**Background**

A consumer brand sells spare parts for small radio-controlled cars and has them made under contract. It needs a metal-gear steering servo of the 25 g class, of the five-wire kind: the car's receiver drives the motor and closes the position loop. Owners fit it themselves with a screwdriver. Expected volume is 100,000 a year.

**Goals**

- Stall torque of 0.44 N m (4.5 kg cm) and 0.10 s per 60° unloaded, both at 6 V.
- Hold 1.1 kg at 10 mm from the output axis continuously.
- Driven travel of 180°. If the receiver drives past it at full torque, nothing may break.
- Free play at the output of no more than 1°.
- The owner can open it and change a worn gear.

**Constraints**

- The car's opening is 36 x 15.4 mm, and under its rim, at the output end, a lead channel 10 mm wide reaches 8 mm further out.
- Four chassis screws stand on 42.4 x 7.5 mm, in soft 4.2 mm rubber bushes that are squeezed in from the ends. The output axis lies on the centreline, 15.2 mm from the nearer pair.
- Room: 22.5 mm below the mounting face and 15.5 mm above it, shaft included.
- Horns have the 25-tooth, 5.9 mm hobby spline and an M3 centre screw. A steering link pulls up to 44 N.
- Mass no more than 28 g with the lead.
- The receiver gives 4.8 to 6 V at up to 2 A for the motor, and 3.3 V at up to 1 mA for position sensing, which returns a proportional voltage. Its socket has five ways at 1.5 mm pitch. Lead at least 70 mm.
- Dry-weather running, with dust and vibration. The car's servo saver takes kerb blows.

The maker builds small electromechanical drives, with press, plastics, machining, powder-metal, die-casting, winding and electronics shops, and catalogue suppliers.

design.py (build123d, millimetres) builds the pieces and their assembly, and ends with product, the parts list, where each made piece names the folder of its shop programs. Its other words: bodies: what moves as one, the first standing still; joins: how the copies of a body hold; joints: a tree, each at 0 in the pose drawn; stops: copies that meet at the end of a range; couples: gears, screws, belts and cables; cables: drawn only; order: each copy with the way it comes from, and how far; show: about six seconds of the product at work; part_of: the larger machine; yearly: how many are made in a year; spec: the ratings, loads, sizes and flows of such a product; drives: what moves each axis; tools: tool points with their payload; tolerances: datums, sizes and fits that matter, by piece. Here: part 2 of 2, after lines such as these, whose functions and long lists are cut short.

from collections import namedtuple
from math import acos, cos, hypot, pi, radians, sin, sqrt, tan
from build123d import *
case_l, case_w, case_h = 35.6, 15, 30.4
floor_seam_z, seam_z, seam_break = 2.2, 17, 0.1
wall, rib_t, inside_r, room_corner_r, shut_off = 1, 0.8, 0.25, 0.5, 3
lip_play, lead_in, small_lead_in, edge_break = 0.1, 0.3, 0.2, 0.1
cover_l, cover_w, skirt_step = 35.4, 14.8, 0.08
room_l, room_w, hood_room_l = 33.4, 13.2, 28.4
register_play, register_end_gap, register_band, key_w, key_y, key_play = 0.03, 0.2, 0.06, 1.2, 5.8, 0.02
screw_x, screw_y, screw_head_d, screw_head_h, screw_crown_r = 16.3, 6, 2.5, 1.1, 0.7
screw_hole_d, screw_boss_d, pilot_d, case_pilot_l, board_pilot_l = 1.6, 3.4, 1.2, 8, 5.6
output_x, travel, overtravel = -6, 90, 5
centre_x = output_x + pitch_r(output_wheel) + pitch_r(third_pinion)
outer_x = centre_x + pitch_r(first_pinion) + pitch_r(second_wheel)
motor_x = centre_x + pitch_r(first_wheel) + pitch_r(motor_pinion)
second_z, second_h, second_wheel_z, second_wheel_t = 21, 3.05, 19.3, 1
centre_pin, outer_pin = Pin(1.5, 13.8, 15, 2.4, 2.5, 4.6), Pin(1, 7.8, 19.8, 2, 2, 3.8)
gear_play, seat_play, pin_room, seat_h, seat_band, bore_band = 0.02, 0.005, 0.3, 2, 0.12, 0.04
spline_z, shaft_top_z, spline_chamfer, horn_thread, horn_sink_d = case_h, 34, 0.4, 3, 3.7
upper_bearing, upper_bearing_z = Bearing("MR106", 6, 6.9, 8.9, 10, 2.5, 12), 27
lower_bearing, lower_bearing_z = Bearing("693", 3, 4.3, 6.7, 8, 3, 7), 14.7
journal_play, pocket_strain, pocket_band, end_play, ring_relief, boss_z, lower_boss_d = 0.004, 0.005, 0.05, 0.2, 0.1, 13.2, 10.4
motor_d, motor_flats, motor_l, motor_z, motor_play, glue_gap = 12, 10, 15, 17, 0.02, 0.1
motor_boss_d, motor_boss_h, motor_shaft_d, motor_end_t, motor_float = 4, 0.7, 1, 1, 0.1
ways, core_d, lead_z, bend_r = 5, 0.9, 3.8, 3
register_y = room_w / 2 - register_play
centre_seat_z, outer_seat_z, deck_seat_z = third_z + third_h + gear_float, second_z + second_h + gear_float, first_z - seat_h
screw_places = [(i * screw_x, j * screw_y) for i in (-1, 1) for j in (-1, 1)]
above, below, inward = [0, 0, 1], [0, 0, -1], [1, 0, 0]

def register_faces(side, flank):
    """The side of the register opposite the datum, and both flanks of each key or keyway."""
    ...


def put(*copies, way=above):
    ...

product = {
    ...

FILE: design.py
    "order": [
        put("Middle case-1"),
        put("Pin seat-1", "Outer pin-1"),
        put("Centre pin-1"),
        put("Lower bearing outer ring-1", "Lower bearing inner ring-1"),
        {"group": "motor", "steps": [put("Motor stator-1", "Motor rotor-1"), put("Motor pinion-1")]},
        put("@motor", way=below),
        # Each gear is turned into mesh as it comes down; the output gear's fin points to the lead's end
        put("First gear-1"),
        put("Second gear-1"),
        put("Third gear-1"),
        put("Output gear-1"),
        # Teeth, pins, the socket and the bearings are greased before the cover goes on
        {"group": "cover", "steps": [put("Top cover-1"), put("Pin seat-2", "Outer pin seat-1", way=below),
                                     put("Upper bearing outer ring-1", "Upper bearing inner ring-1", way=below)]},
        put("@cover"),
        # The lead is threaded through the grommet and soldered to the board beforehand; the potentiometer goes on at mid travel
        {"group": "sensor", "steps": [put("Board-1"), put("Potentiometer-1", "Potentiometer shaft-1")]},
        put("@sensor", way=below),
        put("Board screw-1", "Board screw-2", way=below),
        put("Grommet-1", way=below),
        put("Bottom cover-1", way=below),
        put(*[f"Case screw-{n + 1}" for n in range(len(screw_places))], way=below),
        put("Label-1"),
        put("Plug housing-1", *[f"Plug contact-{n + 1}" for n in range(ways)]),
    ],
    "show": [{"move": {"output": angle}, "seconds": seconds} for angle, seconds in ((45, 0.7), (-45, 1), (travel, 1.4), (-travel, 1.8), (0, 1.1))],
    # All four meshes have one gear on the centre pin, so its seat is the datum: each centre distance holds to half of the band
    "tolerances": {
        "Middle case": {"datums": [[screw_x - screw_boss_d, case_w / 2 - wall / 2, seam_z], [centre_x + centre_pin.seat_d / 2, 0, deck_seat_z + wall / 2], [output_x, register_y, seam_z + lead_in]],
                        "features": [{"at": [output_x, 0, lower_bearing_z + wall], "size": [-pocket_band, pocket_band], "position": seat_band},
                                     {"at": [outer_x, 0, second_z - wall / 2], "size": [-0.01, pocket_band], "position": seat_band},
                                     {"at": [motor_x + (motor_boss_d + motor_play) / 2, 0, motor_z + wall / 2], "size": [-motor_play, pocket_band], "position": seat_band}]
                        + register_faces(register_y, key_w / 2 + key_play)},
        "Top cover": {"datums": [[screw_x - screw_boss_d, (cover_w + room_w) / 4, seam_z], [centre_x + centre_pin.seat_d / 2, 0, centre_seat_z + wall], [output_x, room_w / 2, seam_z + lead_in]],
                      "features": [{"at": [output_x, 0, upper_bearing_z + wall], "size": [-pocket_band, pocket_band], "position": seat_band},
                                   {"at": [outer_x, 0, outer_seat_z + wall], "position": seat_band}]
                      + register_faces(room_w / 2, key_w / 2)},
        # The bores run true to the teeth, and have their size after hardening
        **{name: {"features": [{"at": [(pin.d + gear_play) / 2, 0, wall], "size": "JS9", "position": bore_band}]}
           for name, pin in (("First gear", centre_pin), ("Second gear", outer_pin), ("Third gear", centre_pin))},
    },
    "spec": {
        "grams": 25,
        "volts": 6,
        "use": "vehicle",
        "mates": [["Output gear-1", "M3"]],
        "work": [{"drive": "rotor", "by": "motor", "out": "output", "travel": 2 * travel, "newtons": 440, "rated": 3.6}],
        # Stall torque, and the pull of a steering link on a 10 mm horn
        "loads": [{"joint": "output", "newton_metres": 0.44}, {"on": "Output gear-1", "newtons": 44, "way": [0, 1, 0], "at": [output_x, 0, shaft_top_z]}],
    },
}
